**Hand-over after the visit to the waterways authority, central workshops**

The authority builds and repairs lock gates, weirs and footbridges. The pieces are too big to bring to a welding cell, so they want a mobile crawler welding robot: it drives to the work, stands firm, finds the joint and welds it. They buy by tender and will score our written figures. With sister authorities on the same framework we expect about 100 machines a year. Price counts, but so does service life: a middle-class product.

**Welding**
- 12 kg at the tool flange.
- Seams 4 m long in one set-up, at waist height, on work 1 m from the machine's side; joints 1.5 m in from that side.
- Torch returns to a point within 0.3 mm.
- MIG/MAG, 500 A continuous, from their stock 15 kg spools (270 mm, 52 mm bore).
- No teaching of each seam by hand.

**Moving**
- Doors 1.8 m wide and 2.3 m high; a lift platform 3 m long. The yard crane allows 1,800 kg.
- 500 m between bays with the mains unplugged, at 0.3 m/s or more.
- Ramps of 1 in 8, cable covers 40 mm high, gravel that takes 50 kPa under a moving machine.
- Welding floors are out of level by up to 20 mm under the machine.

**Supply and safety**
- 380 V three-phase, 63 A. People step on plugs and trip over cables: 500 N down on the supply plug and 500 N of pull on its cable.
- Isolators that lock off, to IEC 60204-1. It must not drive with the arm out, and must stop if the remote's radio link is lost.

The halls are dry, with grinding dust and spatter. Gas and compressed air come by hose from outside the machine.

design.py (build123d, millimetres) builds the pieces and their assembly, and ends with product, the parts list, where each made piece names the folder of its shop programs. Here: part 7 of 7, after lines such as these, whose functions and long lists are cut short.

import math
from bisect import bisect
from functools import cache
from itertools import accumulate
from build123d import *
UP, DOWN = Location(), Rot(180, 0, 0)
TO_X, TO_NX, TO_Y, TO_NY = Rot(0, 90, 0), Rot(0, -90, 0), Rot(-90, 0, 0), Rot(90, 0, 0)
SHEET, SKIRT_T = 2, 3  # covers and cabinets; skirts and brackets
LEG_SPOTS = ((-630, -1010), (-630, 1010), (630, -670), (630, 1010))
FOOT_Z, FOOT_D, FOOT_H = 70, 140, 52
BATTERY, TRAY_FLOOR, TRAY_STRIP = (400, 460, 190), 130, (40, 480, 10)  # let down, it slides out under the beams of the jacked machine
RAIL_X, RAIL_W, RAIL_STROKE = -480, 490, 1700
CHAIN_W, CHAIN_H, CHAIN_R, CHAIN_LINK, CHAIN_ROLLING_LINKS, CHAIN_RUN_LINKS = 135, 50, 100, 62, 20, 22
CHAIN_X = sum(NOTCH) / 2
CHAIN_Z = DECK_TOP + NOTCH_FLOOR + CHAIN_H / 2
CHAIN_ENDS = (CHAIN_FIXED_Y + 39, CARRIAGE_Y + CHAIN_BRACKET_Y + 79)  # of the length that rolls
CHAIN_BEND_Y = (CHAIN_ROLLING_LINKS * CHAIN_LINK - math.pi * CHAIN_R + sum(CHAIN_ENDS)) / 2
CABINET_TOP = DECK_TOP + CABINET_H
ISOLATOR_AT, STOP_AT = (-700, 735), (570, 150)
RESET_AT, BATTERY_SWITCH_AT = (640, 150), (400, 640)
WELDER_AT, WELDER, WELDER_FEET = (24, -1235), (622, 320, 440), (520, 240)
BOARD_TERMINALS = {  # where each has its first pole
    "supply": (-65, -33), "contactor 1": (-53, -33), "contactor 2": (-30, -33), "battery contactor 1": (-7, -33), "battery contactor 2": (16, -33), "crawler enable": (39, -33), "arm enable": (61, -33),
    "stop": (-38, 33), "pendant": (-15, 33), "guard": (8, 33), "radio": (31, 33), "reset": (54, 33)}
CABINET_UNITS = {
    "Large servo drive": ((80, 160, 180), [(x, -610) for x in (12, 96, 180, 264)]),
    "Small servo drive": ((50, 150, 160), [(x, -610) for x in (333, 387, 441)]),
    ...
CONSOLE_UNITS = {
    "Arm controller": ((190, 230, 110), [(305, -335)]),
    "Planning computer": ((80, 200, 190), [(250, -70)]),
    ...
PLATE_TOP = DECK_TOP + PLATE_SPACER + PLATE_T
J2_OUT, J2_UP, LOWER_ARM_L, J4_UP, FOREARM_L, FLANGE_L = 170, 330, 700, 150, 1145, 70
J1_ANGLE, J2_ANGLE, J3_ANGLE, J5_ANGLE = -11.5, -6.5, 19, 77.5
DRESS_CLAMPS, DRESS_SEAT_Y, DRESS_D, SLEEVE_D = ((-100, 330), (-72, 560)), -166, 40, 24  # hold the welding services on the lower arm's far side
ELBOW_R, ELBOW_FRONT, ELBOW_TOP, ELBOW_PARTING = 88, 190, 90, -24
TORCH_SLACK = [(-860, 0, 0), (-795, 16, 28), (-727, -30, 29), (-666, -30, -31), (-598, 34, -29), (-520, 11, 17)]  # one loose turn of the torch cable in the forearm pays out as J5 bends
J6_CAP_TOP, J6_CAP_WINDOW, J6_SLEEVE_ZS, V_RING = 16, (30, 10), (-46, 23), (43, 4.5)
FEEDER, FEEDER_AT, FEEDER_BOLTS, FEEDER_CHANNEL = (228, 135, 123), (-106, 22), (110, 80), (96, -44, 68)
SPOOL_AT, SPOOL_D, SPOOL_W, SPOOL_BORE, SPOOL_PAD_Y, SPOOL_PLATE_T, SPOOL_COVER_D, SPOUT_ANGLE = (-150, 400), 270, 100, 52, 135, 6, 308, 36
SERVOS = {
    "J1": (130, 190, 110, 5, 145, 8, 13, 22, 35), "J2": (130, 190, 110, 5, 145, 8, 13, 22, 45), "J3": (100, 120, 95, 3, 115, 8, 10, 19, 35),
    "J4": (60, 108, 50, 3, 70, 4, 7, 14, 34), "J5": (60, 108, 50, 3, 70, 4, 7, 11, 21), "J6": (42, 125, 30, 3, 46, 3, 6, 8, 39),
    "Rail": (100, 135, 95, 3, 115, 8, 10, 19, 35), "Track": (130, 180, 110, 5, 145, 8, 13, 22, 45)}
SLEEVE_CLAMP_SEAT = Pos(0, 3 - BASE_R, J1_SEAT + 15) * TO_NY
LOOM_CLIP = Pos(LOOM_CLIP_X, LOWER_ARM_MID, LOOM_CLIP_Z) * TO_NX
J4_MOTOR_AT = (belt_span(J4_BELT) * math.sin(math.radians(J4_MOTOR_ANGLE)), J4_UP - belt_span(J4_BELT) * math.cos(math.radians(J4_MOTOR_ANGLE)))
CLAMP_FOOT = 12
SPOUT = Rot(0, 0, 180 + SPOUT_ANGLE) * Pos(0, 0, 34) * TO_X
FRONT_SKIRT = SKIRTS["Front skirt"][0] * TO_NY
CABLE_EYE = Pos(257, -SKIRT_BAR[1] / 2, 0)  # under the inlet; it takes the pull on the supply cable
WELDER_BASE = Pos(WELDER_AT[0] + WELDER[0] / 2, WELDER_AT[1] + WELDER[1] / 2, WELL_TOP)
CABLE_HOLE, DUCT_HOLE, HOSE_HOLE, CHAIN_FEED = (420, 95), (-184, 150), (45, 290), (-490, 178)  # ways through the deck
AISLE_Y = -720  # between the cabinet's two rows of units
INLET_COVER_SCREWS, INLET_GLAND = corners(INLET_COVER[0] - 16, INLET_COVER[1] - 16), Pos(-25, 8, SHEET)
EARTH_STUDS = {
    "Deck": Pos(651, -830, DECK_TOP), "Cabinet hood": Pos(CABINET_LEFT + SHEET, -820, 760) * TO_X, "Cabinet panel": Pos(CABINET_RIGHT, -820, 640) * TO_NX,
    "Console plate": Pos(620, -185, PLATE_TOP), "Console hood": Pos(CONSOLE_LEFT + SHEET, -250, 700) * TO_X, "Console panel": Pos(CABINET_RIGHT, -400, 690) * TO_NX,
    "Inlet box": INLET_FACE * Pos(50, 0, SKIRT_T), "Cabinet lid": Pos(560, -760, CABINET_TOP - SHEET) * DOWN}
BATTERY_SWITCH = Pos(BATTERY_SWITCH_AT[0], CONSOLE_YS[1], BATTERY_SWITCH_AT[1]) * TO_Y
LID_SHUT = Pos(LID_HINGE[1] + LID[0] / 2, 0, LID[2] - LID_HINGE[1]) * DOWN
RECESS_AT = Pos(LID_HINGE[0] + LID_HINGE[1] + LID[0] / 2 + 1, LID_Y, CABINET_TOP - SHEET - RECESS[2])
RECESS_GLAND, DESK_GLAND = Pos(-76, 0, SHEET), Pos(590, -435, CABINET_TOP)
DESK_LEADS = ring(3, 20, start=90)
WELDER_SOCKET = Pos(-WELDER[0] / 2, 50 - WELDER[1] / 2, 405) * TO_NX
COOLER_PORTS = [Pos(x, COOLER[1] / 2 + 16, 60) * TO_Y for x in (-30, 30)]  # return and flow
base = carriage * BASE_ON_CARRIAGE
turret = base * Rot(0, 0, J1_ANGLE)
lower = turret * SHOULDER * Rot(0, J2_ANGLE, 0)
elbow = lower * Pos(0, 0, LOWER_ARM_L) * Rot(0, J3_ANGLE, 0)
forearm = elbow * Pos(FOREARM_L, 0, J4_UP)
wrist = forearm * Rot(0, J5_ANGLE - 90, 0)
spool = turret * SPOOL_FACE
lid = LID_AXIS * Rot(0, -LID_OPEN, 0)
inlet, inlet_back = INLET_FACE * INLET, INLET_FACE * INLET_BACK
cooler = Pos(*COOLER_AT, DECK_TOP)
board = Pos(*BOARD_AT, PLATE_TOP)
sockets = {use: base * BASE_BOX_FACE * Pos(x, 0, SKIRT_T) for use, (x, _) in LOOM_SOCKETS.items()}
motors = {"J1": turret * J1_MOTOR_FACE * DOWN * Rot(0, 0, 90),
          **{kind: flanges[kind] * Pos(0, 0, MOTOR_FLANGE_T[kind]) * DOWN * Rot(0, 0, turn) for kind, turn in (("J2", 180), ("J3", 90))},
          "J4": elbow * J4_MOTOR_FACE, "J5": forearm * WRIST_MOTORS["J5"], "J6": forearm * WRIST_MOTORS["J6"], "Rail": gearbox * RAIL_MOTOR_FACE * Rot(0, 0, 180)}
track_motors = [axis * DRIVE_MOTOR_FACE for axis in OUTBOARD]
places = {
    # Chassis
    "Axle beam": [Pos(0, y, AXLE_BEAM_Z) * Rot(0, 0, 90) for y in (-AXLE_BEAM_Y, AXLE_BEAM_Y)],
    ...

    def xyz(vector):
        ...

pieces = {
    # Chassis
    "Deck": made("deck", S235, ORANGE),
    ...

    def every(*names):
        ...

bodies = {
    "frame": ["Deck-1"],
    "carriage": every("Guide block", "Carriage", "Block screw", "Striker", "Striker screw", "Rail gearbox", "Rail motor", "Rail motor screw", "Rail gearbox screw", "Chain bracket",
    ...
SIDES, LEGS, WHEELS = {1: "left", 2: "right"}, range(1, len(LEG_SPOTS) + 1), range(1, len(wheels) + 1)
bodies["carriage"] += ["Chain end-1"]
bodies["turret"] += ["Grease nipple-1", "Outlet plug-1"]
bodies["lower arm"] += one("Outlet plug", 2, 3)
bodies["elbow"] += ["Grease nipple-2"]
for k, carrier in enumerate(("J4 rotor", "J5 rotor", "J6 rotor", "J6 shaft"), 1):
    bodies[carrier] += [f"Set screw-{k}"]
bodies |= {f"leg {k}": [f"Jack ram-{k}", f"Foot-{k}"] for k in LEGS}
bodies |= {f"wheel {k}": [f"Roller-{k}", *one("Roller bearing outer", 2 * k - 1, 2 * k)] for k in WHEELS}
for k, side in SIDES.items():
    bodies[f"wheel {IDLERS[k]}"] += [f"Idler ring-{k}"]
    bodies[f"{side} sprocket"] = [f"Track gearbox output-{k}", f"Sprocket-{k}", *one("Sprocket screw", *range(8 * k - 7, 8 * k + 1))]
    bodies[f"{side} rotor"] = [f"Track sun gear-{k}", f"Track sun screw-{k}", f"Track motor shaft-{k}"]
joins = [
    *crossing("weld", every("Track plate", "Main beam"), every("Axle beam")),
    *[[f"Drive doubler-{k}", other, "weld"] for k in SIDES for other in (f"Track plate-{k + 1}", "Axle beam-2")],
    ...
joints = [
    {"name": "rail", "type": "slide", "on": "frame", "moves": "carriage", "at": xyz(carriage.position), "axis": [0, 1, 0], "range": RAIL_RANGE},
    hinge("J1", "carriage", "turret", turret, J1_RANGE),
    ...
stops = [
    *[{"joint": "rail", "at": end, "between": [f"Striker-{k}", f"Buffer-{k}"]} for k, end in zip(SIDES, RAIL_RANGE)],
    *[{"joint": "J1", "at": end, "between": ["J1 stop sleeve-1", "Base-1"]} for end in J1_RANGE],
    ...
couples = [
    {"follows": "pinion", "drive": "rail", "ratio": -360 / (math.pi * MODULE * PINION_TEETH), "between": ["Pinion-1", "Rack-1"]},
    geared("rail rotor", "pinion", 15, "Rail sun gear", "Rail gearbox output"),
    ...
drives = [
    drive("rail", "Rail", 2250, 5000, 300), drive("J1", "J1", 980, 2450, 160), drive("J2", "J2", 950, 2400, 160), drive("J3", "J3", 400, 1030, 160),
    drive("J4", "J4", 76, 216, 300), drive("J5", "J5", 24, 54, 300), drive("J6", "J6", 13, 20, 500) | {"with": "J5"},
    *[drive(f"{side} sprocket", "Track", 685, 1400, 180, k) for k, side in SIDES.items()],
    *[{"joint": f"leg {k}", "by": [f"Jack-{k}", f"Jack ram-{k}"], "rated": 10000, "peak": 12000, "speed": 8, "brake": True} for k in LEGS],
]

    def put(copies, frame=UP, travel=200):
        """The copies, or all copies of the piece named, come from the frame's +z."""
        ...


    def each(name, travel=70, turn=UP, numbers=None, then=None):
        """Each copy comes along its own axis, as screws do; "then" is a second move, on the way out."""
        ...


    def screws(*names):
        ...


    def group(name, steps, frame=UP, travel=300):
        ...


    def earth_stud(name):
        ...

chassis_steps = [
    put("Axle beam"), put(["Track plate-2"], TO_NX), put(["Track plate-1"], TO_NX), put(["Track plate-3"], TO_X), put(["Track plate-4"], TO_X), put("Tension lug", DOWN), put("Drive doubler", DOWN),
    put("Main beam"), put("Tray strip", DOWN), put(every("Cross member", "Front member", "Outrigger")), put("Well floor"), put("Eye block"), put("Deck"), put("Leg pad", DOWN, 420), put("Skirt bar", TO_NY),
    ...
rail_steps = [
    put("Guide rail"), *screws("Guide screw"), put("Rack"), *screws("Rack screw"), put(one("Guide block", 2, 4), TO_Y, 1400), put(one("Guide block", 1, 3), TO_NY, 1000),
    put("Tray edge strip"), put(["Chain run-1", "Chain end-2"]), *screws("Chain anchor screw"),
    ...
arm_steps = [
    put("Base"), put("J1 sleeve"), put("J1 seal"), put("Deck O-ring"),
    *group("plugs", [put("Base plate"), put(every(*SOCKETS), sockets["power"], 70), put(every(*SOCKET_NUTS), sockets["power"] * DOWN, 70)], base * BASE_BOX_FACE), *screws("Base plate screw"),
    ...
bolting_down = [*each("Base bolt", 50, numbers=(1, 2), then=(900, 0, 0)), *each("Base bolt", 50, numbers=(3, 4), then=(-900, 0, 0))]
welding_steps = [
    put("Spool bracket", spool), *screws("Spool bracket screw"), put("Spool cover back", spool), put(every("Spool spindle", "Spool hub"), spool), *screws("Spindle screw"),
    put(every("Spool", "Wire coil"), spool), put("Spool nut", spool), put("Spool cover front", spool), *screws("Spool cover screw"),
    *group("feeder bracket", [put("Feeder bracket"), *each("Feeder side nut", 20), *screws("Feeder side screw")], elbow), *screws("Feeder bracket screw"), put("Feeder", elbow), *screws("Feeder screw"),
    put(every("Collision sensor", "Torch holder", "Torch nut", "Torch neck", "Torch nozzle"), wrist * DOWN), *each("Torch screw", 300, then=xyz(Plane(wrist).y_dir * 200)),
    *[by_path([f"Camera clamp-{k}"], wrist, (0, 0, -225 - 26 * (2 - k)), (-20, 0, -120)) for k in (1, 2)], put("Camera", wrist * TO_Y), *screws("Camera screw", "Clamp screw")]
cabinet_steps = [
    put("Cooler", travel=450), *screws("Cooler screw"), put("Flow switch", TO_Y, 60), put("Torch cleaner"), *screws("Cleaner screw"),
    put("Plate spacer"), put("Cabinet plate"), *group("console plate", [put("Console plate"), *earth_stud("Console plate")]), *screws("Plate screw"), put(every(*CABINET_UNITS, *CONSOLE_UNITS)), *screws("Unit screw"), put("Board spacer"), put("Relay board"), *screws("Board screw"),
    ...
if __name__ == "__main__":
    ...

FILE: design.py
    last_steps = [
        *group("inlet box", [put("Inlet box"), *each("Inlet nut", 20), *earth_stud("Inlet box"), put("Inlet wall", inlet_back), put("Inlet back", inlet_back), put("Hose inlet", inlet), *each("Hose inlet nut", 180, DOWN),
                             put(every("Inlet socket", "Inlet hood"), inlet), *screws("Inlet screw"),
                             *group("inlet cover", [put("Inlet cover"), put("Inlet gland", inlet_back), put("Inlet gland nut", inlet)], inlet_back), *screws("Inlet cover screw")]), *screws("Inlet box washer", "Inlet box screw"),
        *group("trough", [put("Trough"), *each("Trough nut", 20, numbers=(1, 2)), *each("Grommet", 20, numbers=(4, 5))]),
        *group("duct", [put("Duct"), *each("Trough nut", 20, numbers=(3, 4, 5)), *each("Grommet", 20, numbers=(6, 7, 8))]), *screws("Trough screw"),
        *group("cabinet lid", [put("Cabinet lid"), *earth_stud("Cabinet lid")]), *screws("Cabinet lid screw"),
        put(every("Welder", "Welder front", "Welder plug", "Welder handle", "Welder case screw"), travel=500), *screws("Welder screw"),
        put("Front skirt", TO_NY), put("Rear skirt", TO_Y), put(every("Left skirt", "Left rear skirt"), TO_NX), put(every("Right skirt", "Right rear skirt"), TO_X),
        *group("well skirt", [put("Well skirt"), put("Skirt cleat")], DOWN, 250), *screws("Skirt screw", "Front screw"), *each("Lifting eye"), put("Cable eye", FRONT_SKIRT, 70)]

    # ---- Cables and hoses
    def on(body, frame=UP):
        return lambda x, y, z: (body, (frame * Pos(x, y, z)).position)

    F, C, T, L, E = on("frame"), on("carriage"), on("turret", turret), on("lower arm", lower), on("elbow", elbow)
    A, W, G = on("forearm", forearm), on("wrist", wrist), on("flange", wrist)

    def drawn(d, finish, through):
        return {"d": d, "finish": finish, "through": [[body, xyz(point), xyz(heading.normalized())] for body, point, heading in through]}

    def cable(d, *corners, finish="black rubber", sweep=6):
        """Runs from corner to corner; each is rounded over as much of its legs as it can take, up to the corner's own reach, or else sweep diameters."""
        legs = [b[1] - a[1] for a, b in zip(corners, corners[1:])]
        shares = [leg.length * (0.98 if k in (0, len(legs) - 1) else 0.49) for k, leg in enumerate(legs)]
        through = [(*corners[0], legs[0])]
        for (body, corner, *own), a, b, *room in zip(corners[1:], legs, legs[1:], shares, shares[1:]):
            reach = min(*room, *(own or [sweep * d]))
            through += [(body, corner - a.normalized() * reach, a), (body, corner + b.normalized() * reach, b)]
        return drawn(d, finish, through + [(*corners[-1], legs[-1])])

    def loop(d, *points, finish="black rubber"):
        """Hangs in a smooth curve through the points; the second and the last but one only give its heading at the ends."""
        inner = points[:1] + points[2:-2] + points[-1:]
        headings = [(b[1] - a[1]).normalized() + (c[1] - b[1]).normalized() for a, b, c in zip(inner, inner[1:], inner[2:])]
        return drawn(d, finish, [(*point, heading) for point, heading in zip(inner, [points[1][1] - points[0][1], *headings, points[-1][1] - points[-2][1]])])

    def joined(first, second):
        return first | {"through": first["through"] + second["through"]}

    def shifted(corners, *offset):
        return [(body, point + Vector(*offset), *own) for body, point, *own in corners]

    def swept(reach, *corners):
        """Corners that the cables of a bundle all round alike."""
        return [(*corner, reach) for corner in corners]

    def plug(body, motor, kind, k, out):
        """The last two corners of a cable to a servo's power (0) or encoder (1) plug."""
        side, long = SERVOS[kind][:2]
        return [on(body, motor)(0, side / 2 + 28 + gap, -(0.4, 0.66)[k] * long) for gap in (out, 0)]

    def terminal(name, k=0, x=0, level=690):
        """The first two corners of a cable that rises from a unit's terminals."""
        (_, deep, high), spots = (CABINET_UNITS | CONSOLE_UNITS)[name]
        return [F(spots[k][0] + x, spots[k][1] - deep / 2 + 13, z) for z in (PLATE_TOP + high, level)]

    def relay(use):
        x, y = BOARD_TERMINALS[use]
        return [on("frame", board)(x, y + math.copysign(out, y), z) for out, z in ((5, 14), (26, 14), (26, 230))]

    def earth(name, out=45):
        """The last two corners of a lead to an earth stud."""
        return [on("frame", EARTH_STUDS[name])(0, 0, z) for z in (out, 12)]

    def fuse(k, level):
        return terminal("Control fuses", x=10 * k - 35, level=level)

    def link(d, a, b, *between, finish="grey plastic"):
        return cable(d, *a, *between, *b[::-1], finish=finish)

    def chain_lane(lane, z=0):
        """From under the deck, round the cable chain, to the carriage."""
        x, y, low, bend = RAIL_X + CHAIN_X + lane, CHAIN_FEED[1], CHAIN_Z + z, CHAIN_BEND_Y + CHAIN_R - z
        return [F(-330, y + lane * 0.7, 385), F(x, y + lane * 0.3, 385), *swept(60, F(x, y + lane * 0.3, low)), *swept(CHAIN_R, F(x, bend, low), C(x, bend, low + 2 * (CHAIN_R - z)))]

    def duct_lane(x, y, z):
        """From the duct down through the deck."""
        return [F(x, DUCT_HOLE[1] + y, z), F(x, DUCT_HOLE[1] + y, 385)]

    def up_j1(socket, x, y):
        """From a socket in the base's box up the hollow J1."""
        start = on("carriage", sockets[socket])
        return [start(x / 3, y / 3, -12), start(x / 3, y / 3, -60), on("carriage", base)(x - 76, y, 20), on("carriage", base)(x, y, 20), on("carriage", base)(x, y, 150), T(x, y, 300)]

    def up_arm(socket, x, y):
        """On from J1 in a slack loop behind the spool, which pays out as J2 leans forward, and through the clip on the lower arm's back."""
        clip = on("lower arm", lower * LOOM_CLIP)
        slack = [T(x + 7, y + 7, 560 - y), T(x - 20, 105 - y, 560 - y), T(x - 50, 105 - y, 440 + x), T(-200 - x, 105 - y, 440 + x), T(-220 - x, 40 + y, 550), L(-290 - x, -88 + y, 320), L(-196 - x, -88 + y, 430)]
        return up_j1(socket, x + 7, y + 7)[:-1] + swept(48, *slack) + [clip(-45, 24 + y, 24 + x), clip(60, 24 + y, 24 + x)]

    def round_turret(d, k, z):
        """J2's leads, from under their motor to the clamp and up behind the J1 motor."""
        _, clamp_y, clamp_z = (SLEEVE_CLAMP_SEAT * Pos(0, 0, CLAMP_FOOT + SLEEVE_D / 2)).position
        spots = [(185, 100, 163), (205, 15, 138), (185, -85, 143), (112, -150, 188), (40, clamp_y, clamp_z), (0, clamp_y, clamp_z), (-40, clamp_y, clamp_z), (-135, -135, 192), (-200, -55, 202), (-212, 30, 250), (-170, 92, 292), (-130, 100, 300), (-90, 100, 300)]
        return loop(d, *plug("turret", motors["J2"], "J2", k, 20)[::-1], *[T(x, y, high + z) for x, y, high in spots])

    def to_forearm(y, z):
        """Round the elbow, through the guide pipe of J4, and inside the torch cable's loose turn."""
        return [E(-125, -84 + y, 10 + z), E(-90, -84 + y, 150 + z), E(70, -90 + y, 150 + z), E(110, y, J4_UP + z), A(-820, y, z), *[A(x, y, z + 14) for x in (-740, -610)]]

    def dress(x, y, lane=None, z=0):
        """The welding services: from the chain's end in a bow that is long enough to wrap round with J1, through the two clamps on the lower arm, and round the elbow."""
        clamps = [on("lower arm", seat * Pos(0, 0, CLAMP_FOOT + DRESS_D / 2)) for seat in places["Dress clamp"]]
        middle, top = RAIL_X + CHAIN_X + 12, CHAIN_Z + 2 * CHAIN_R
        bow = [C(middle + x, 480 - y, 870 + y), C(middle + x, 480 - y, 1130 - y)]
        held = swept(125, *bow, clamps[0](-165 + y, x, y)) + swept(45, clamps[0](60, x, y), clamps[1](-60, x, y))
        if lane is None:
            return [C(middle, 60, 870), *held, clamps[1](30, 0, 0)]
        return [*swept(75, C(RAIL_X + CHAIN_X + lane, -45 + z, top - z), C(middle + x, -45 + y, 870 + y)), *held, *swept(50, clamps[1](85, x, y)), E(-150 - x, -170 - y, -10), E(-290 - x, -10 - y, 20)]

    WINDOW = [F(520, -560, 690), F(520, -440, 690)]
    DOWNSTAIRS = [F(*CABLE_HOLE, 690), F(*CABLE_HOLE, 380)]
    feeder = on("elbow", elbow * Pos(*FEEDER_AT, ELBOW_TOP + SKIRT_T))
    spout, gland = on("turret", spool * SPOUT), on("frame", inlet)
    welder_plug, battery_switch = on("frame", WELDER_BASE * WELDER_SOCKET), on("frame", BATTERY_SWITCH)
    flow_switch, inlet_gland = on("frame", cooler * COOLER_PORTS[0]), on("frame", inlet_back * INLET_GLAND)
    liner_entries = [on("forearm", place) for place in places["Liner grommet"]]
    desk_leads = [on("frame", DESK_GLAND * Pos(lead.position)) for lead in DESK_LEADS]
    wire_conduit = loop(8, spout(0, 0, SPOOL_COVER_D / 2 + 68), spout(0, 0, 340), T(-395, 170, 655), T(-553, 150, 784), T(-763, 120, 896), T(-893, 90, 1006), T(-939, 70, 1108),
                        E(-991, 50, -39), E(-794, 30, 73), E(-468, 5, 144), feeder(-200, -FEEDER_AT[1], 57), feeder(-136, -FEEDER_AT[1], 57))
    BLUE, RED, YELLOW, GREEN = "blue plastic", "red plastic", "yellow plastic", "green plastic"
    DRIVES = [("Small servo drive", k) for k in (2, 1, 0)] + [("Large servo drive", k) for k in (3, 2, 1, 0)]
    # Rail 380 V three-phase, 63 A: inlet, isolator, breaker, terminal block with the earth bar. From there two contactors in series feed the welder (38 A, 10 mm2)
    #   and, through a 16 A breaker and the filter, the transformer. A second 16 A breaker, ahead of the contactors, feeds the cooler (1 A), the 24 V supply and the charger.
    #   Deck, hoods, cabinet lid, panels, console plate and inlet box each have an earth stud; bed, arm and motors are earthed through their cables.
    # Rail 230 V three-phase, 12.5 A (36 A peak a drive), from the transformer through its 13 A breaker: large drives 1 to 4 run J1, J2, J3 and the rail, and behind a 6 A breaker
    #   small drives 1 to 3 run J4, J5 and J6. One lead takes the bus, the enable and 24 V from drive to drive; each feeds its motor's brake (1 A) and reads its encoder.
    #   The arm's drives meet at the motor terminals (66 of 72 poles). Three looms run from there through the chain, each to a base socket of its own: power for J1 to J3 (17 across, 12 x 2.5 mm2),
    #   wrist motors and all brakes (14 across, 24 x 0.75), and encoders (13 across, 12 pairs and 6 screens). J1 and J2 have a lead of 12 for power and brake and one of 6 for the encoder,
    #   and the rail likewise. J3 has one of 11 for both (4 x 1.5, 2 x 0.75, two screened pairs), and J4 to J6 one of 9 each (6 x 0.75, two screened pairs).
    # Rail 72 V, 200 A peak: battery (2 x 25 mm2), battery isolator, bus bars, two battery contactors in series, crawler drive. That runs both track motors (46 A, 10 mm2) with their brakes
    #   and encoders, and the four jacks. The precharge resistor bridges the second contactor: the first closes onto 3.8 A at most, and the drive closes the second once its bus is within 4 V.
    #   Charger (15 A in 2.5 mm2, fuse 20 A) and converter (9 A in 1.5 mm2, fuse 12 A) start at their fuses on the bus bars.
    # Rail 24 V, 40 A: the power supply (10 mm2) and the converter (20 A, 4 mm2, set 0.5 V lower) meet in the diode module, so that the whole rail stays up with the mains plug out.
    #   Every branch starts at the control fuses: drives and arm brakes 15 A (1.5 mm2); computer and crawler drive 6 A, controller and signal terminals 4 A, relay board 3 A (0.75 mm2);
    #   radio and each fan 1 A (0.5 mm2). Arm brakes 168 W, drives 105, computer 90, crawler drive and track brakes 63, controller 40, monitor 25, cleaner 25, relay board and coils 23,
    #   camera 20, fans 12, radio 3: 574 of 960 W. On the battery the arm's brakes and the cleaner are off: 381 of 480 W. For work on the machine, both isolators are locked off.
    #   The controller gives the crawler drive a 24 V permit only while the arm's encoders read the travel pose; without it tracks and jacks stand. It also reads the limit switches, and sets welder and cleaner.
    #   The tool loom runs from the signal terminals to the fourth base socket: 24 V and Ethernet to the computer for the camera, and the collision sensor's contact to the controller.
    #   The welder feeds and sets the feeder, its gas valve and the air valve by a lead of its own.
    # Welding circuit, 500 A in 120 mm2: welder, chain, feeder; on in the torch cable, whose 25 mm2 conductor lies in the returning water; arc, work,
    #   and the return lead, which is drawn only as far as it lies by the machine
    #   Under 1 l/min of returning water the flow switch opens the welder's enable, which ends the arc, and by its second contact has the controller halt the seam.
    # Stop circuit, in two channels: the button, the pendant's button, the guard terminals (bridged until a fence or scanner is wired to them) and the radio's stop contacts, which also open
    #   when its link is lost, hold two forcibly guided relays. Each holds itself, one mains contactor and one battery contactor. Their other contacts in series give the drives' enables,
    #   without which these cut their torque and drop their brakes. Only the reset button picks the relays up, through the mirror contacts of all four dropped contactors.
    # Gas runs from its inlet through the feeder's valve to the torch; air to the cleaner, and through the feeder's bulkhead and the air valve to the torch;
    #   water from the cooler to the torch and back. Hoses are drawn as cables, so that no flow is listed
    cables = [
        # Supply, work return and the hoses that come in with them
        loop(30, gland(0, -16, 114), gland(0, -16, 220), F(-140, -1440, 420), F(-135, -1425, 300), F(-125, -1330, 165), F(20, -1285, 24), F(200, -1235, 15), F(535, -1143, 15), F(977, -1052, 15), F(1300, -930, 15), F(1375, -875, 15)),
        cable(5, on("frame", FRONT_SKIRT * CABLE_EYE)(0, 0, 40.5), F(-125, -1330, 165), finish="grey plastic"),  # the tail of the supply cable's wire sock, which is left off
        *[cable(8, inlet_end(0, 0, 24), inlet_end(0, 0, 90), F(-160, -1420, 430), F(-142, -1428, 340), finish=BLUE) for inlet_end in (on("frame", p) for p in places["Hose inlet"])],
        loop(20, F(692, -975, 448), F(780, -975, 440), F(745, -975, 400), F(752, -985, 300), F(772, -1000, 200), F(739, -1010, 84), F(641, -1075, 15), F(490, -1240, 10), F(-78, -1335, 10), F(-590, -1387, 10), F(-949, -1344, 10),
             F(-1280, -1190, 10), F(-1332, -1146, 10)),
        cable(20, gland(0, 0, -18), *swept(30, inlet_gland(0, 0, -42)), inlet_gland(0, 0, 110), F(-195, -940, 472), F(-195, AISLE_Y - 8, 472), F(570, AISLE_Y - 8, 472), F(570, -700, 735), F(652, -700, 735), sweep=4),
        cable(14, F(682, -728, 735), F(682, -827, 735), *terminal("Breaker", x=-10, level=735)[::-1]),
        link(12, terminal("Breaker", x=10, level=600), terminal("Terminal block", x=-30, level=600)),
        link(14, terminal("Terminal block", level=640), terminal("Contactor", x=-12, level=640)),
        link(6, terminal("Contactor", x=12, level=580), terminal("Contactor", 1, -12, 580)),  # one of three cores
        cable(16, *terminal("Contactor", 1, 8, 660), F(319, AISLE_Y + 10, 660), F(200, AISLE_Y + 10, 490), F(-170, AISLE_Y + 10, 490), F(-170, -1000, 520), F(WELDER_AT[0], -1000, 520)),
        link(9, terminal("Contactor", 1, 19, 615), terminal("Branch breaker", 0, -16, 615)), link(9, terminal("Terminal block", x=20, level=580), terminal("Branch breaker", 1, -16, 580)),
        cable(7, *terminal("Branch breaker", 1, -4, 620), F(500, AISLE_Y - 16, 620), F(300, AISLE_Y - 16, 550), F(-130, AISLE_Y - 16, 550), F(-130, -410, 550), F(45, -410, 550), F(45, -300, 550)),
        link(9, terminal("Branch breaker", 0, 10, 670), terminal("Mains filter", x=14, level=670)),
        link(9, terminal("Mains filter", x=-14, level=650), terminal("Transformer", x=50, level=650)),
        link(9, terminal("Transformer", x=-50, level=730), terminal("Transformer breaker", x=14, level=730)),
        *[link(8, terminal("Transformer breaker", x=6 * k - 18), terminal("Large servo drive", k, -24)) for k in range(4)],
        link(6, terminal("Transformer breaker", x=6, level=550), terminal("Wrist drive breaker", x=14, level=550)),
        *[link(6, terminal("Wrist drive breaker", x=8 * k - 16, level=710), terminal("Small servo drive", k, -12, 710)) for k in range(3)],
        link(7, terminal("Branch breaker", 1, 6), terminal("Power supply", x=30), shifted(WINDOW, -20, 0, 0)[0]), link(7, terminal("Branch breaker", 1, 16), terminal("Charger", x=40), *shifted(WINDOW, 40, 0, 0)),
        *[link(7, terminal(name, k, 0, 665), terminal("Motor terminals", x=3 * n - 20, level=665)) for n, (name, k) in enumerate(DRIVES) if (name, k) != ("Large servo drive", 3)],
        # Earth
        *[cable(5, *terminal("Terminal block", x=38, level=level), *way, *earth(name, out), finish=GREEN) for name, level, way, out in (
            ("Deck", 540, [], 110), ("Cabinet hood", 760, [], 66), ("Cabinet lid", 700, [], 110), ("Cabinet panel", 640, [], 45), ("Console plate", 650, shifted(WINDOW, 85, 0, -40), 210),
            ("Console hood", 720, shifted(WINDOW, 85, 0, 30), 60), ("Console panel", 690, shifted(WINDOW, 85, 0, 0), 45))],
        cable(5, gland(8, 25, -18), gland(8, 25, -50), *earth("Inlet box", 48), finish=GREEN),
        # 24 V, controls and stop circuit
        link(12, terminal("Power supply", x=-30, level=655), terminal("Diode module", x=-16, level=655), finish=RED),
        link(9, terminal("Converter", x=-10, level=610), terminal("Diode module", x=16, level=610), finish=RED),
        link(12, terminal("Diode module", level=595), fuse(-1, 595), finish=RED),
        *[link(d, fuse(k, end[-1][1].Z), end, finish=RED) for k, (d, end) in enumerate([
            (5, terminal("Planning computer", x=28, level=675)), (5, terminal("Signal terminals", x=10, level=665)), (4, terminal("Radio receiver", x=-10, level=640)),
            (5, terminal("Arm controller", x=70, level=640)), (5, terminal("Crawler drive", x=-24, level=650)), (5, relay("supply"))])],
        link(4, fuse(6, 720), [F(-33, -690, 740), F(100, -690, 740)], *shifted(WINDOW, -40, 0, 30)[::-1], finish=RED),
        link(4, fuse(7, 740), [F(207, -415, 740), F(260, -415, 740)], finish=RED),
        link(7, fuse(8, 670), terminal("Small servo drive", 2, 17, 670), *shifted(WINDOW, -32, 0, -20)[::-1], finish=RED),
        *[link(5, terminal(*a, -17, 650), terminal(*b, 12, 650)) for a, b in zip(DRIVES, DRIVES[1:])],
        link(6, terminal("Arm controller", x=50), terminal("Small servo drive", 2, 12), *shifted(WINDOW, -70, 0, 0)[::-1]),
        link(6, terminal("Arm controller", x=30, level=680), terminal("Planning computer", x=14, level=680)),
        link(5, terminal("Radio receiver", x=30, level=620), terminal("Crawler drive", x=-30, level=620)),
        link(5, terminal("Arm controller", x=82, level=610), terminal("Crawler drive", x=36, level=610)),  # the travel permit
        *[link(5, terminal(name, x=x, level=level), terminal("Signal terminals", x=x / 8 + 3, level=level)) for name, x, level in (("Arm controller", -24, 655), ("Planning computer", -28, 670))],
        *[link(5, relay(use), [F(*at, CABINET_TOP - SHEET - 44), F(*at, 720)], finish=YELLOW) for use, at in (("stop", STOP_AT), ("reset", RESET_AT))],
        link(5, relay("guard"), terminal("Signal terminals", x=-11), finish=YELLOW), link(5, relay("radio"), terminal("Radio receiver", x=10), finish=YELLOW),
        *[link(5, relay(f"battery contactor {k + 1}"), terminal("Battery contactor", k), finish=YELLOW) for k in range(2)],
        *[link(5, relay(f"contactor {k + 1}"), terminal("Contactor", k, -2), *shifted(WINDOW, 70, 0, 10 * k)[::-1], finish=YELLOW) for k in range(2)],
        link(5, relay("crawler enable"), terminal("Crawler drive", x=-18), finish=YELLOW), link(4, relay("arm enable"), terminal("Arm controller", x=10), finish=YELLOW),
        cable(6, *terminal("Planning computer", x=-14, level=740), *[on("frame", RECESS_AT * RECESS_GLAND)(0, 0, z) for z in (-60, 60)], *[on("lid", lid * LID_SHUT)(x, 0, 16) for x in (-105, -65)]),
        cable(5, *terminal("Planning computer", level=720), desk_leads[0](0, 0, -120), desk_leads[0](0, 0, 22), desk_leads[0](0, 45, 8), sweep=4),
        cable(5, *terminal("Arm controller", x=-10, level=720), desk_leads[1](0, 0, -120), desk_leads[1](0, 0, 19), desk_leads[1](-82, 0, 19)),
        cable(5, *relay("pendant"), desk_leads[2](0, 0, -120), desk_leads[2](0, 0, 26), desk_leads[2](-99, 0, 26), finish=YELLOW),
        cable(6, *terminal("Arm controller", x=-40, level=600), F(205, -400, 568), F(-145, -400, 568), F(-145, -1130, 534), F(12, -1130, 534), F(10, -1160, 630), F(-50, -1180, 690), welder_plug(0, 0, 80), welder_plug(0, 0, 44)),
        cable(6, *terminal("Arm controller", x=-60), *shifted(DOWNSTAIRS, -20, 20, 0), F(65, 300, 380), F(65, 300, 480), F(330, 500, 480), F(330, 645, 480)),
        *[cable(4, *terminal("Arm controller", x=-80 + 6 * k, level=660), *shifted(DOWNSTAIRS, -30, -10, 0), *[F(-562 + 8 * k, CHAIN_FEED[1], z) for z in (380, 470)], F(end.position.X, 100 + 180 * k, 470), on("frame", end)(0, 0, -43), on("frame", end)(0, 0, -22))
          for k, end in enumerate(places["Limit switch"])],
        # Battery, track motors and jacks
        cable(18, battery_switch(0, 32, -32), battery_switch(0, 95, -32), *shifted([F(*CABLE_HOLE, 500), DOWNSTAIRS[1]], 20, 20, 0), F(120, 400, 380), F(120, 400, 278), F(120, BATTERY[1] / 2 + 14, 278)),
        link(18, [battery_switch(0, -16, -62), battery_switch(0, -16, -170)], terminal("Battery fuses", level=656)),
        link(10, terminal("Battery fuses", x=-12, level=570), terminal("Battery contactor", 0, 10, 570), finish=RED),  # single cores from here
        link(10, terminal("Battery contactor", 0, -10, 590), terminal("Battery contactor", 1, -10, 590), finish=RED),
        link(10, terminal("Battery contactor", 1, 10, 640), terminal("Crawler drive", x=26, level=640), finish=RED),
        link(10, terminal("Battery fuses", x=12, level=605), terminal("Crawler drive", x=16, level=605), finish="black rubber"),
        *[link(4, terminal("Battery contactor", 1, 13 * side, 550 + 6 * side), terminal("Precharge resistor", x=-5 * side, level=550 + 6 * side), finish=RED) for side in (-1, 1)],
        *[link(d, terminal("Battery fuses", x=x, level=level), terminal(name, x=20, level=level), finish=RED) for d, x, level, name in ((9, -6, 624, "Charger"), (7, -15, 610, "Converter"))],
        *[cable(d, *terminal("Crawler drive", x=8 * k - 8), *shifted(DOWNSTAIRS, 24 * k - 12, 4 - d * 1.6, 0), F(170, 200, 380), F(end[0][1].X, 430, 305), F(end[0][1].X, 880, 305), *end)
          for k, motor in enumerate(track_motors) for d, end in ((16, plug("frame", motor, "Track", 0, 103)), (7, plug("frame", motor, "Track", 1, 103)))],
        *[cable(7, *terminal("Crawler drive", x=-36 + 4 * k), *shifted(DOWNSTAIRS, 8 * k - 12, 32, 0), F(0, 160, 380), F(12 * k - 18, 160 + math.copysign(110, y), 332), F(12 * k - 18, math.copysign(930, y), 332),
                F(math.copysign(150, x), y, 240), F(math.copysign(380, x), y, 240), on("frame", places["Jack"][k])(0, 112, -200)) for k, (x, y) in enumerate(LEG_SPOTS) if k != 2],
        cable(7, *terminal("Crawler drive", x=-28), *shifted(DOWNSTAIRS, 30, 0, 0), F(630, 100, 380), F(630, 100, 210), on("frame", places["Jack"][2])(0, 112, -200)),
        *[cable(24, F(RAIL_X + CHAIN_X + side, CHAIN_ENDS[0], CHAIN_Z), *chain_lane(side)[3:], C(RAIL_X + CHAIN_X + side, CHAIN_ENDS[1], CHAIN_Z + 2 * CHAIN_R), finish="black plastic") for side in (-60, 60)],
        *[cable(d, *start, *chain_lane(lane, z), C(RAIL_X + CHAIN_X + lane, -100 + 10 * k, CHAIN_Z + 2 * CHAIN_R - z), C(socket(0, 0, 110 + 18 * k)[1].X, -88, 712 + 17 * k), socket(0, 0, 110 + 18 * k), socket(0, 0, 36))
          for k, (socket, (d, lane, z, start)) in enumerate(zip([on("carriage", place) for place in sockets.values()], [
              *[(d, lane, z, [*terminal("Motor terminals", x=pole), F(470, AISLE_Y + y, high + 140), F(170 + x, AISLE_Y + y, high + 140), F(40, AISLE_Y + y, high), *swept(3.2 * d, F(-156 - x, AISLE_Y + y, high)),
                              *duct_lane(-156 - x, down, high)])
                for d, lane, z, pole, x, y, high, down in ((17, -35, 8, 14, 22, 10, 556, 24), (14, -35, -8, -2, 22, 9, 540, 7), (13, -15, 7, -16, 0, -9, 559.5, 0))],
              (10, -15, -7, [*terminal("Signal terminals", x=-4, level=590), *shifted([F(*CABLE_HOLE, 590), DOWNSTAIRS[1]], -22, -24, 0)])]))],
        *[cable(d, *terminal("Large servo drive", 3, 22 - 20 * k), F(220 - 20 * k, AISLE_Y, 690), F(80, AISLE_Y + y, high), F(-200 - 10 * k, AISLE_Y + y, high), *duct_lane(-200 - 10 * k, 22 - 10 * k, high), *chain_lane(41, 10 * k - 5),
                *[C(RAIL_X + CHAIN_X + 41, along, z) for along, z in ((-10 * k, CHAIN_Z + 2 * CHAIN_R + 5 - 10 * k), (-10 * k, 815 + 15 * k), (140, 815 + 15 * k))], *plug("carriage", motors["Rail"], "Rail", k, 72))
          for k, (d, y, high) in enumerate(((11, -10, 542), (7, 0, 534)))],
        cable(8, on("frame", places["Hose inlet"][1])(0, 0, -16), *duct_lane(-166, -26, 477), F(20, 270, 385), F(20, 270, 480), F(300, 500, 480), F(300, 645, 480), finish=BLUE),  # air to the cleaner, teed off at the inlet
        cable(20, F(WELDER_AT[0], -1137, 514), F(-180, -1137, 514), *duct_lane(-180, -12, 514), *chain_lane(3, -5), *dress(-8, 0, 3, -5)[:-1], E(-330, 30, -10), feeder(-224, 30, 30), feeder(-130, 30, 30)),
        cable(9, welder_plug(0, 0, 44), welder_plug(0, 0, 90), F(-60, -1175, 680), F(12, -1145, 630), F(14, -1120, 528), F(-214, -1120, 528), *duct_lane(-214, -4, 528), *chain_lane(3, 10), *dress(-3, 14, 3, 10),
              feeder(-190, -50, 70), feeder(-114, -50, 70)),
        *[cable(8, port, F(45 + 12 * side, 290, 490), F(45 + 12 * side, 290, 385), *chain_lane(19, 5 * side), *dress(13, 5 * side, 19, 5 * side),
                feeder(-200, 100 + 12 * side, 26), *([feeder(-72, 130, 26), feeder(-72, 83.5, 26)] if side < 0 else [feeder(84, 140, 26), feeder(84, 83.5, 26)]), finish=finish)
          for side, port, finish in ((-1, flow_switch(0, 0, 48), RED), (1, on("frame", cooler * COOLER_PORTS[1])(0, 0, 0), "black rubber"))],
        *[cable(4, flow_switch(0, -22, z), flow_switch(0, -60, z), F(x, 262, 550), F(x, 262, 378), *end, finish=YELLOW) for z, x, end in (  # the flow switch's leads
            (12, 50, [*shifted(DOWNSTAIRS, -30, 8, 0)[::-1], *terminal("Arm controller", x=-50)[::-1]]),
            (24, 40, [*duct_lane(-196, 5, 560)[::-1], F(-196, -1120, 560), F(-100, -1120, 514), F(8, -1120, 514), F(6, -1135, 630), F(-55, -1170, 670), welder_plug(0, 0, 85), welder_plug(0, 0, 44)]))],
        *[cable(8, on("frame", places["Hose inlet"][k])(0, 0, -16), *duct_lane(-200, 12 * k - 20, 513 - 36 * k), *chain_lane(29, 5 - 10 * k), *dress(6.5, 12 - 24 * k, 29, 5 - 10 * k), *end, finish=finish)
          for k, (finish, end) in enumerate((("black rubber", [feeder(-200, -40, 30), feeder(-114, -40, 30)]), (BLUE, [feeder(-200, -15, 24), feeder(-114, -15, 24)])))],
        cable(DRESS_D, *dress(0, 0)),  # their conduit
        # In the arm
        *[cable(d, *up_j1(*way), T(-10, 88, 330 + 40 * k), T(-250, 88, 320 + 40 * k), *plug("turret", motors["J1"], "J1", k, 57)) for k, (d, *way) in enumerate(((12, "power", -17, 0), (6, "encoders", -15, -10)))],
        *[joined(round_turret(d, k, z), cable(d, T(-70, 100, 300 + z), T(0, 100, 300 + z), *up_j1(*way)[::-1])) for k, (d, z, *way) in enumerate(((12, -4, "power", 0, -17), (6, 6, "encoders", -10, -15)))],
        round_turret(SLEEVE_D, 0, 0),  # their sleeve
        cable(11, *up_arm("power", 0, -7.5), *swept(55, E(-140, -110, 72)), E(-126, 45, 26), E(-55, 45, 26), E(-55, 133, 8), sweep=4),  # its bow behind the elbow pays out as J3 tips down
        cable(9, *up_arm("wrist", 9.5, 0), E(-112, -50, 36), E(-90, 78, 80), E(58, 78, 80), E(58, 160, 108), E(88, J4_MOTOR_AT[0] + 90, J4_MOTOR_AT[1]), E(88, J4_MOTOR_AT[0] + 30, J4_MOTOR_AT[1])),

        cable(9, *up_arm("wrist", 4, 8.5), *to_forearm(6, -16), A(-560, 0, -16), liner_entries[0](0, 0, 22), liner_entries[0](0, 0, -16), A(-445, 28, -8), *[on("forearm", motors["J5"])(0, 26, z) for z in (-133, -105)]),
        cable(9, *up_arm("wrist", -5.5, 8), *to_forearm(-6, -16), liner_entries[1](0, 0, 80), liner_entries[1](0, 0, -16), A(-450, 6, -9.5), on("forearm", motors["J6"])(-8, 18.5, -110)),
        cable(5, *up_arm("tool", -10, 0), *to_forearm(-15, -8), A(-540, -15, 11), A(-440, -16, 16), A(-400, -12.2, 21), A(-280, -12.2, 21), *swept(100, W(0, -12.2, 125)), G(0, -12.2, -173)),  # camera and collision sensor
        cable(8, G(-31, 0, -130), G(-97, 0, -130), G(-97, 0, -181)),
        loop(4, feeder(114, 60, 16), feeder(130, 60, 10), E(109, 135, 41), E(182, 110, -98), E(219, 110, -224), E(190, 110, -257), E(141, 110, -200), E(140, 100, -60), E(148, 90, -8), E(150, 80, 0), E(150, 67, 2), finish=YELLOW),  # the air valve's coil
        # Wire conduit and torch cable
        wire_conduit,
        cable(15, feeder(-136, -FEEDER_AT[1], 57), feeder(-240, -FEEDER_AT[1], 56)),  # its bend guard
        wire_conduit | {"d": 12, "through": wire_conduit["through"][:2]},  # and that at the spool
        cable(24, feeder(140, -FEEDER_AT[1], 57), E(150, 0, J4_UP), *[A(*corner) for corner in TORCH_SLACK], *swept(40, A(-488, 2.5, 21), A(-280, 2.5, 21)), *swept(100, W(0, 2.5, 125)), G(0, 2.5, -173)),
        cable(30, A(-390, 0, 21), *swept(40, A(-280, 0, 21)), *swept(100, W(0, 0, 125)), W(0, 0, J6_SLEEVE_ZS[1])),  # its sleeve
        loop(8, feeder(114, 50, 90), feeder(130, 54, 90), E(109, 120, 175), E(222, 130, 82), E(271, 125, -6), E(238, 110, -62), E(175, 55, -70), E(150, 37, -60), E(150, 37, -22)),
        cable(6, E(150, 55, -22), E(150, 55, -48), E(108, 40, -48), E(108, 40, 20), E(60, 40, 100), E(21, 40, 105), feeder(127, -FEEDER_AT[1], 34), sweep=4),  # air to the torch
        loop(6, feeder(114, 55, 36), feeder(130, 60, 38), E(116, 110, 155), E(124, 105, 193), E(66, 80, 204), feeder(130, 30, 104), feeder(114, 30, 100), finish=RED),
    ]

    TRAVEL_POSE = {"J1": -90 - J1_ANGLE, "J2": -30, "J3": 45, "J5": -100}
    product = {
        "name": "Mobile crawler welding robot", "yearly": 100, "pieces": pieces, "bodies": bodies, "joins": joins, "joints": joints, "stops": stops, "couples": couples, "drives": drives, "cables": cables,
        "tools": [{"on": "Tool flange-1", "at": xyz((wrist * Pos(0, 0, -FLANGE_L)).position), "payload_kg": 12}],
        "order": chassis_steps + rail_steps + group("arm", arm_steps, travel=400) + bolting_down + welding_steps + cabinet_steps + last_steps,
        "rolls": {"along": [0, 1, 0], "wheels": [[f"{side} sprocket", f"Track-{k}"] for k, side in SIDES.items()]},
        "show": [
            {"move": TRAVEL_POSE, "seconds": 0.8},
            {"move": {"roll": 500}, "seconds": 1},
            {"move": {f"leg {k}": FOOT_Z for k in LEGS}, "seconds": 0.5},
            {"move": {"rail": -550, "J1": -25, "J2": 10, "J3": -14, "J4": 30, "J5": -15, "J6": -70}, "seconds": 1},
            {"move": {"J1": -J1_ANGLE, "J2": 20, "J3": -2, "J4": 0, "J5": -12, "J6": 60}, "seconds": 0.8},
            {"move": {"rail": 950, "spool": 540}, "seconds": 2.2, "steady": True},
            {"move": dict.fromkeys(["rail", "J1", "J2", "J3", "J5", "J6"], 0), "seconds": 1}],
        "spec": {"grams": 1600000, "volts": 380, "watts": 30000,
                 "loads": [{"on": "Inlet hood-1", "newtons": newtons, "way": pull, "at": xyz(gland(0, -16, 114)[1])} for newtons, pull in ((500, [0, 0, -1]), (500, [0, -1, 0]))]  # a foot on the plug, and a pull on its cable
                 + [{"on": "Cable eye-1", "newtons": 500, "way": [0, -1, 0], "at": xyz((FRONT_SKIRT * CABLE_EYE * Pos(0, 0, 40.5)).position)}]},  # which the sock's eye takes first
    }
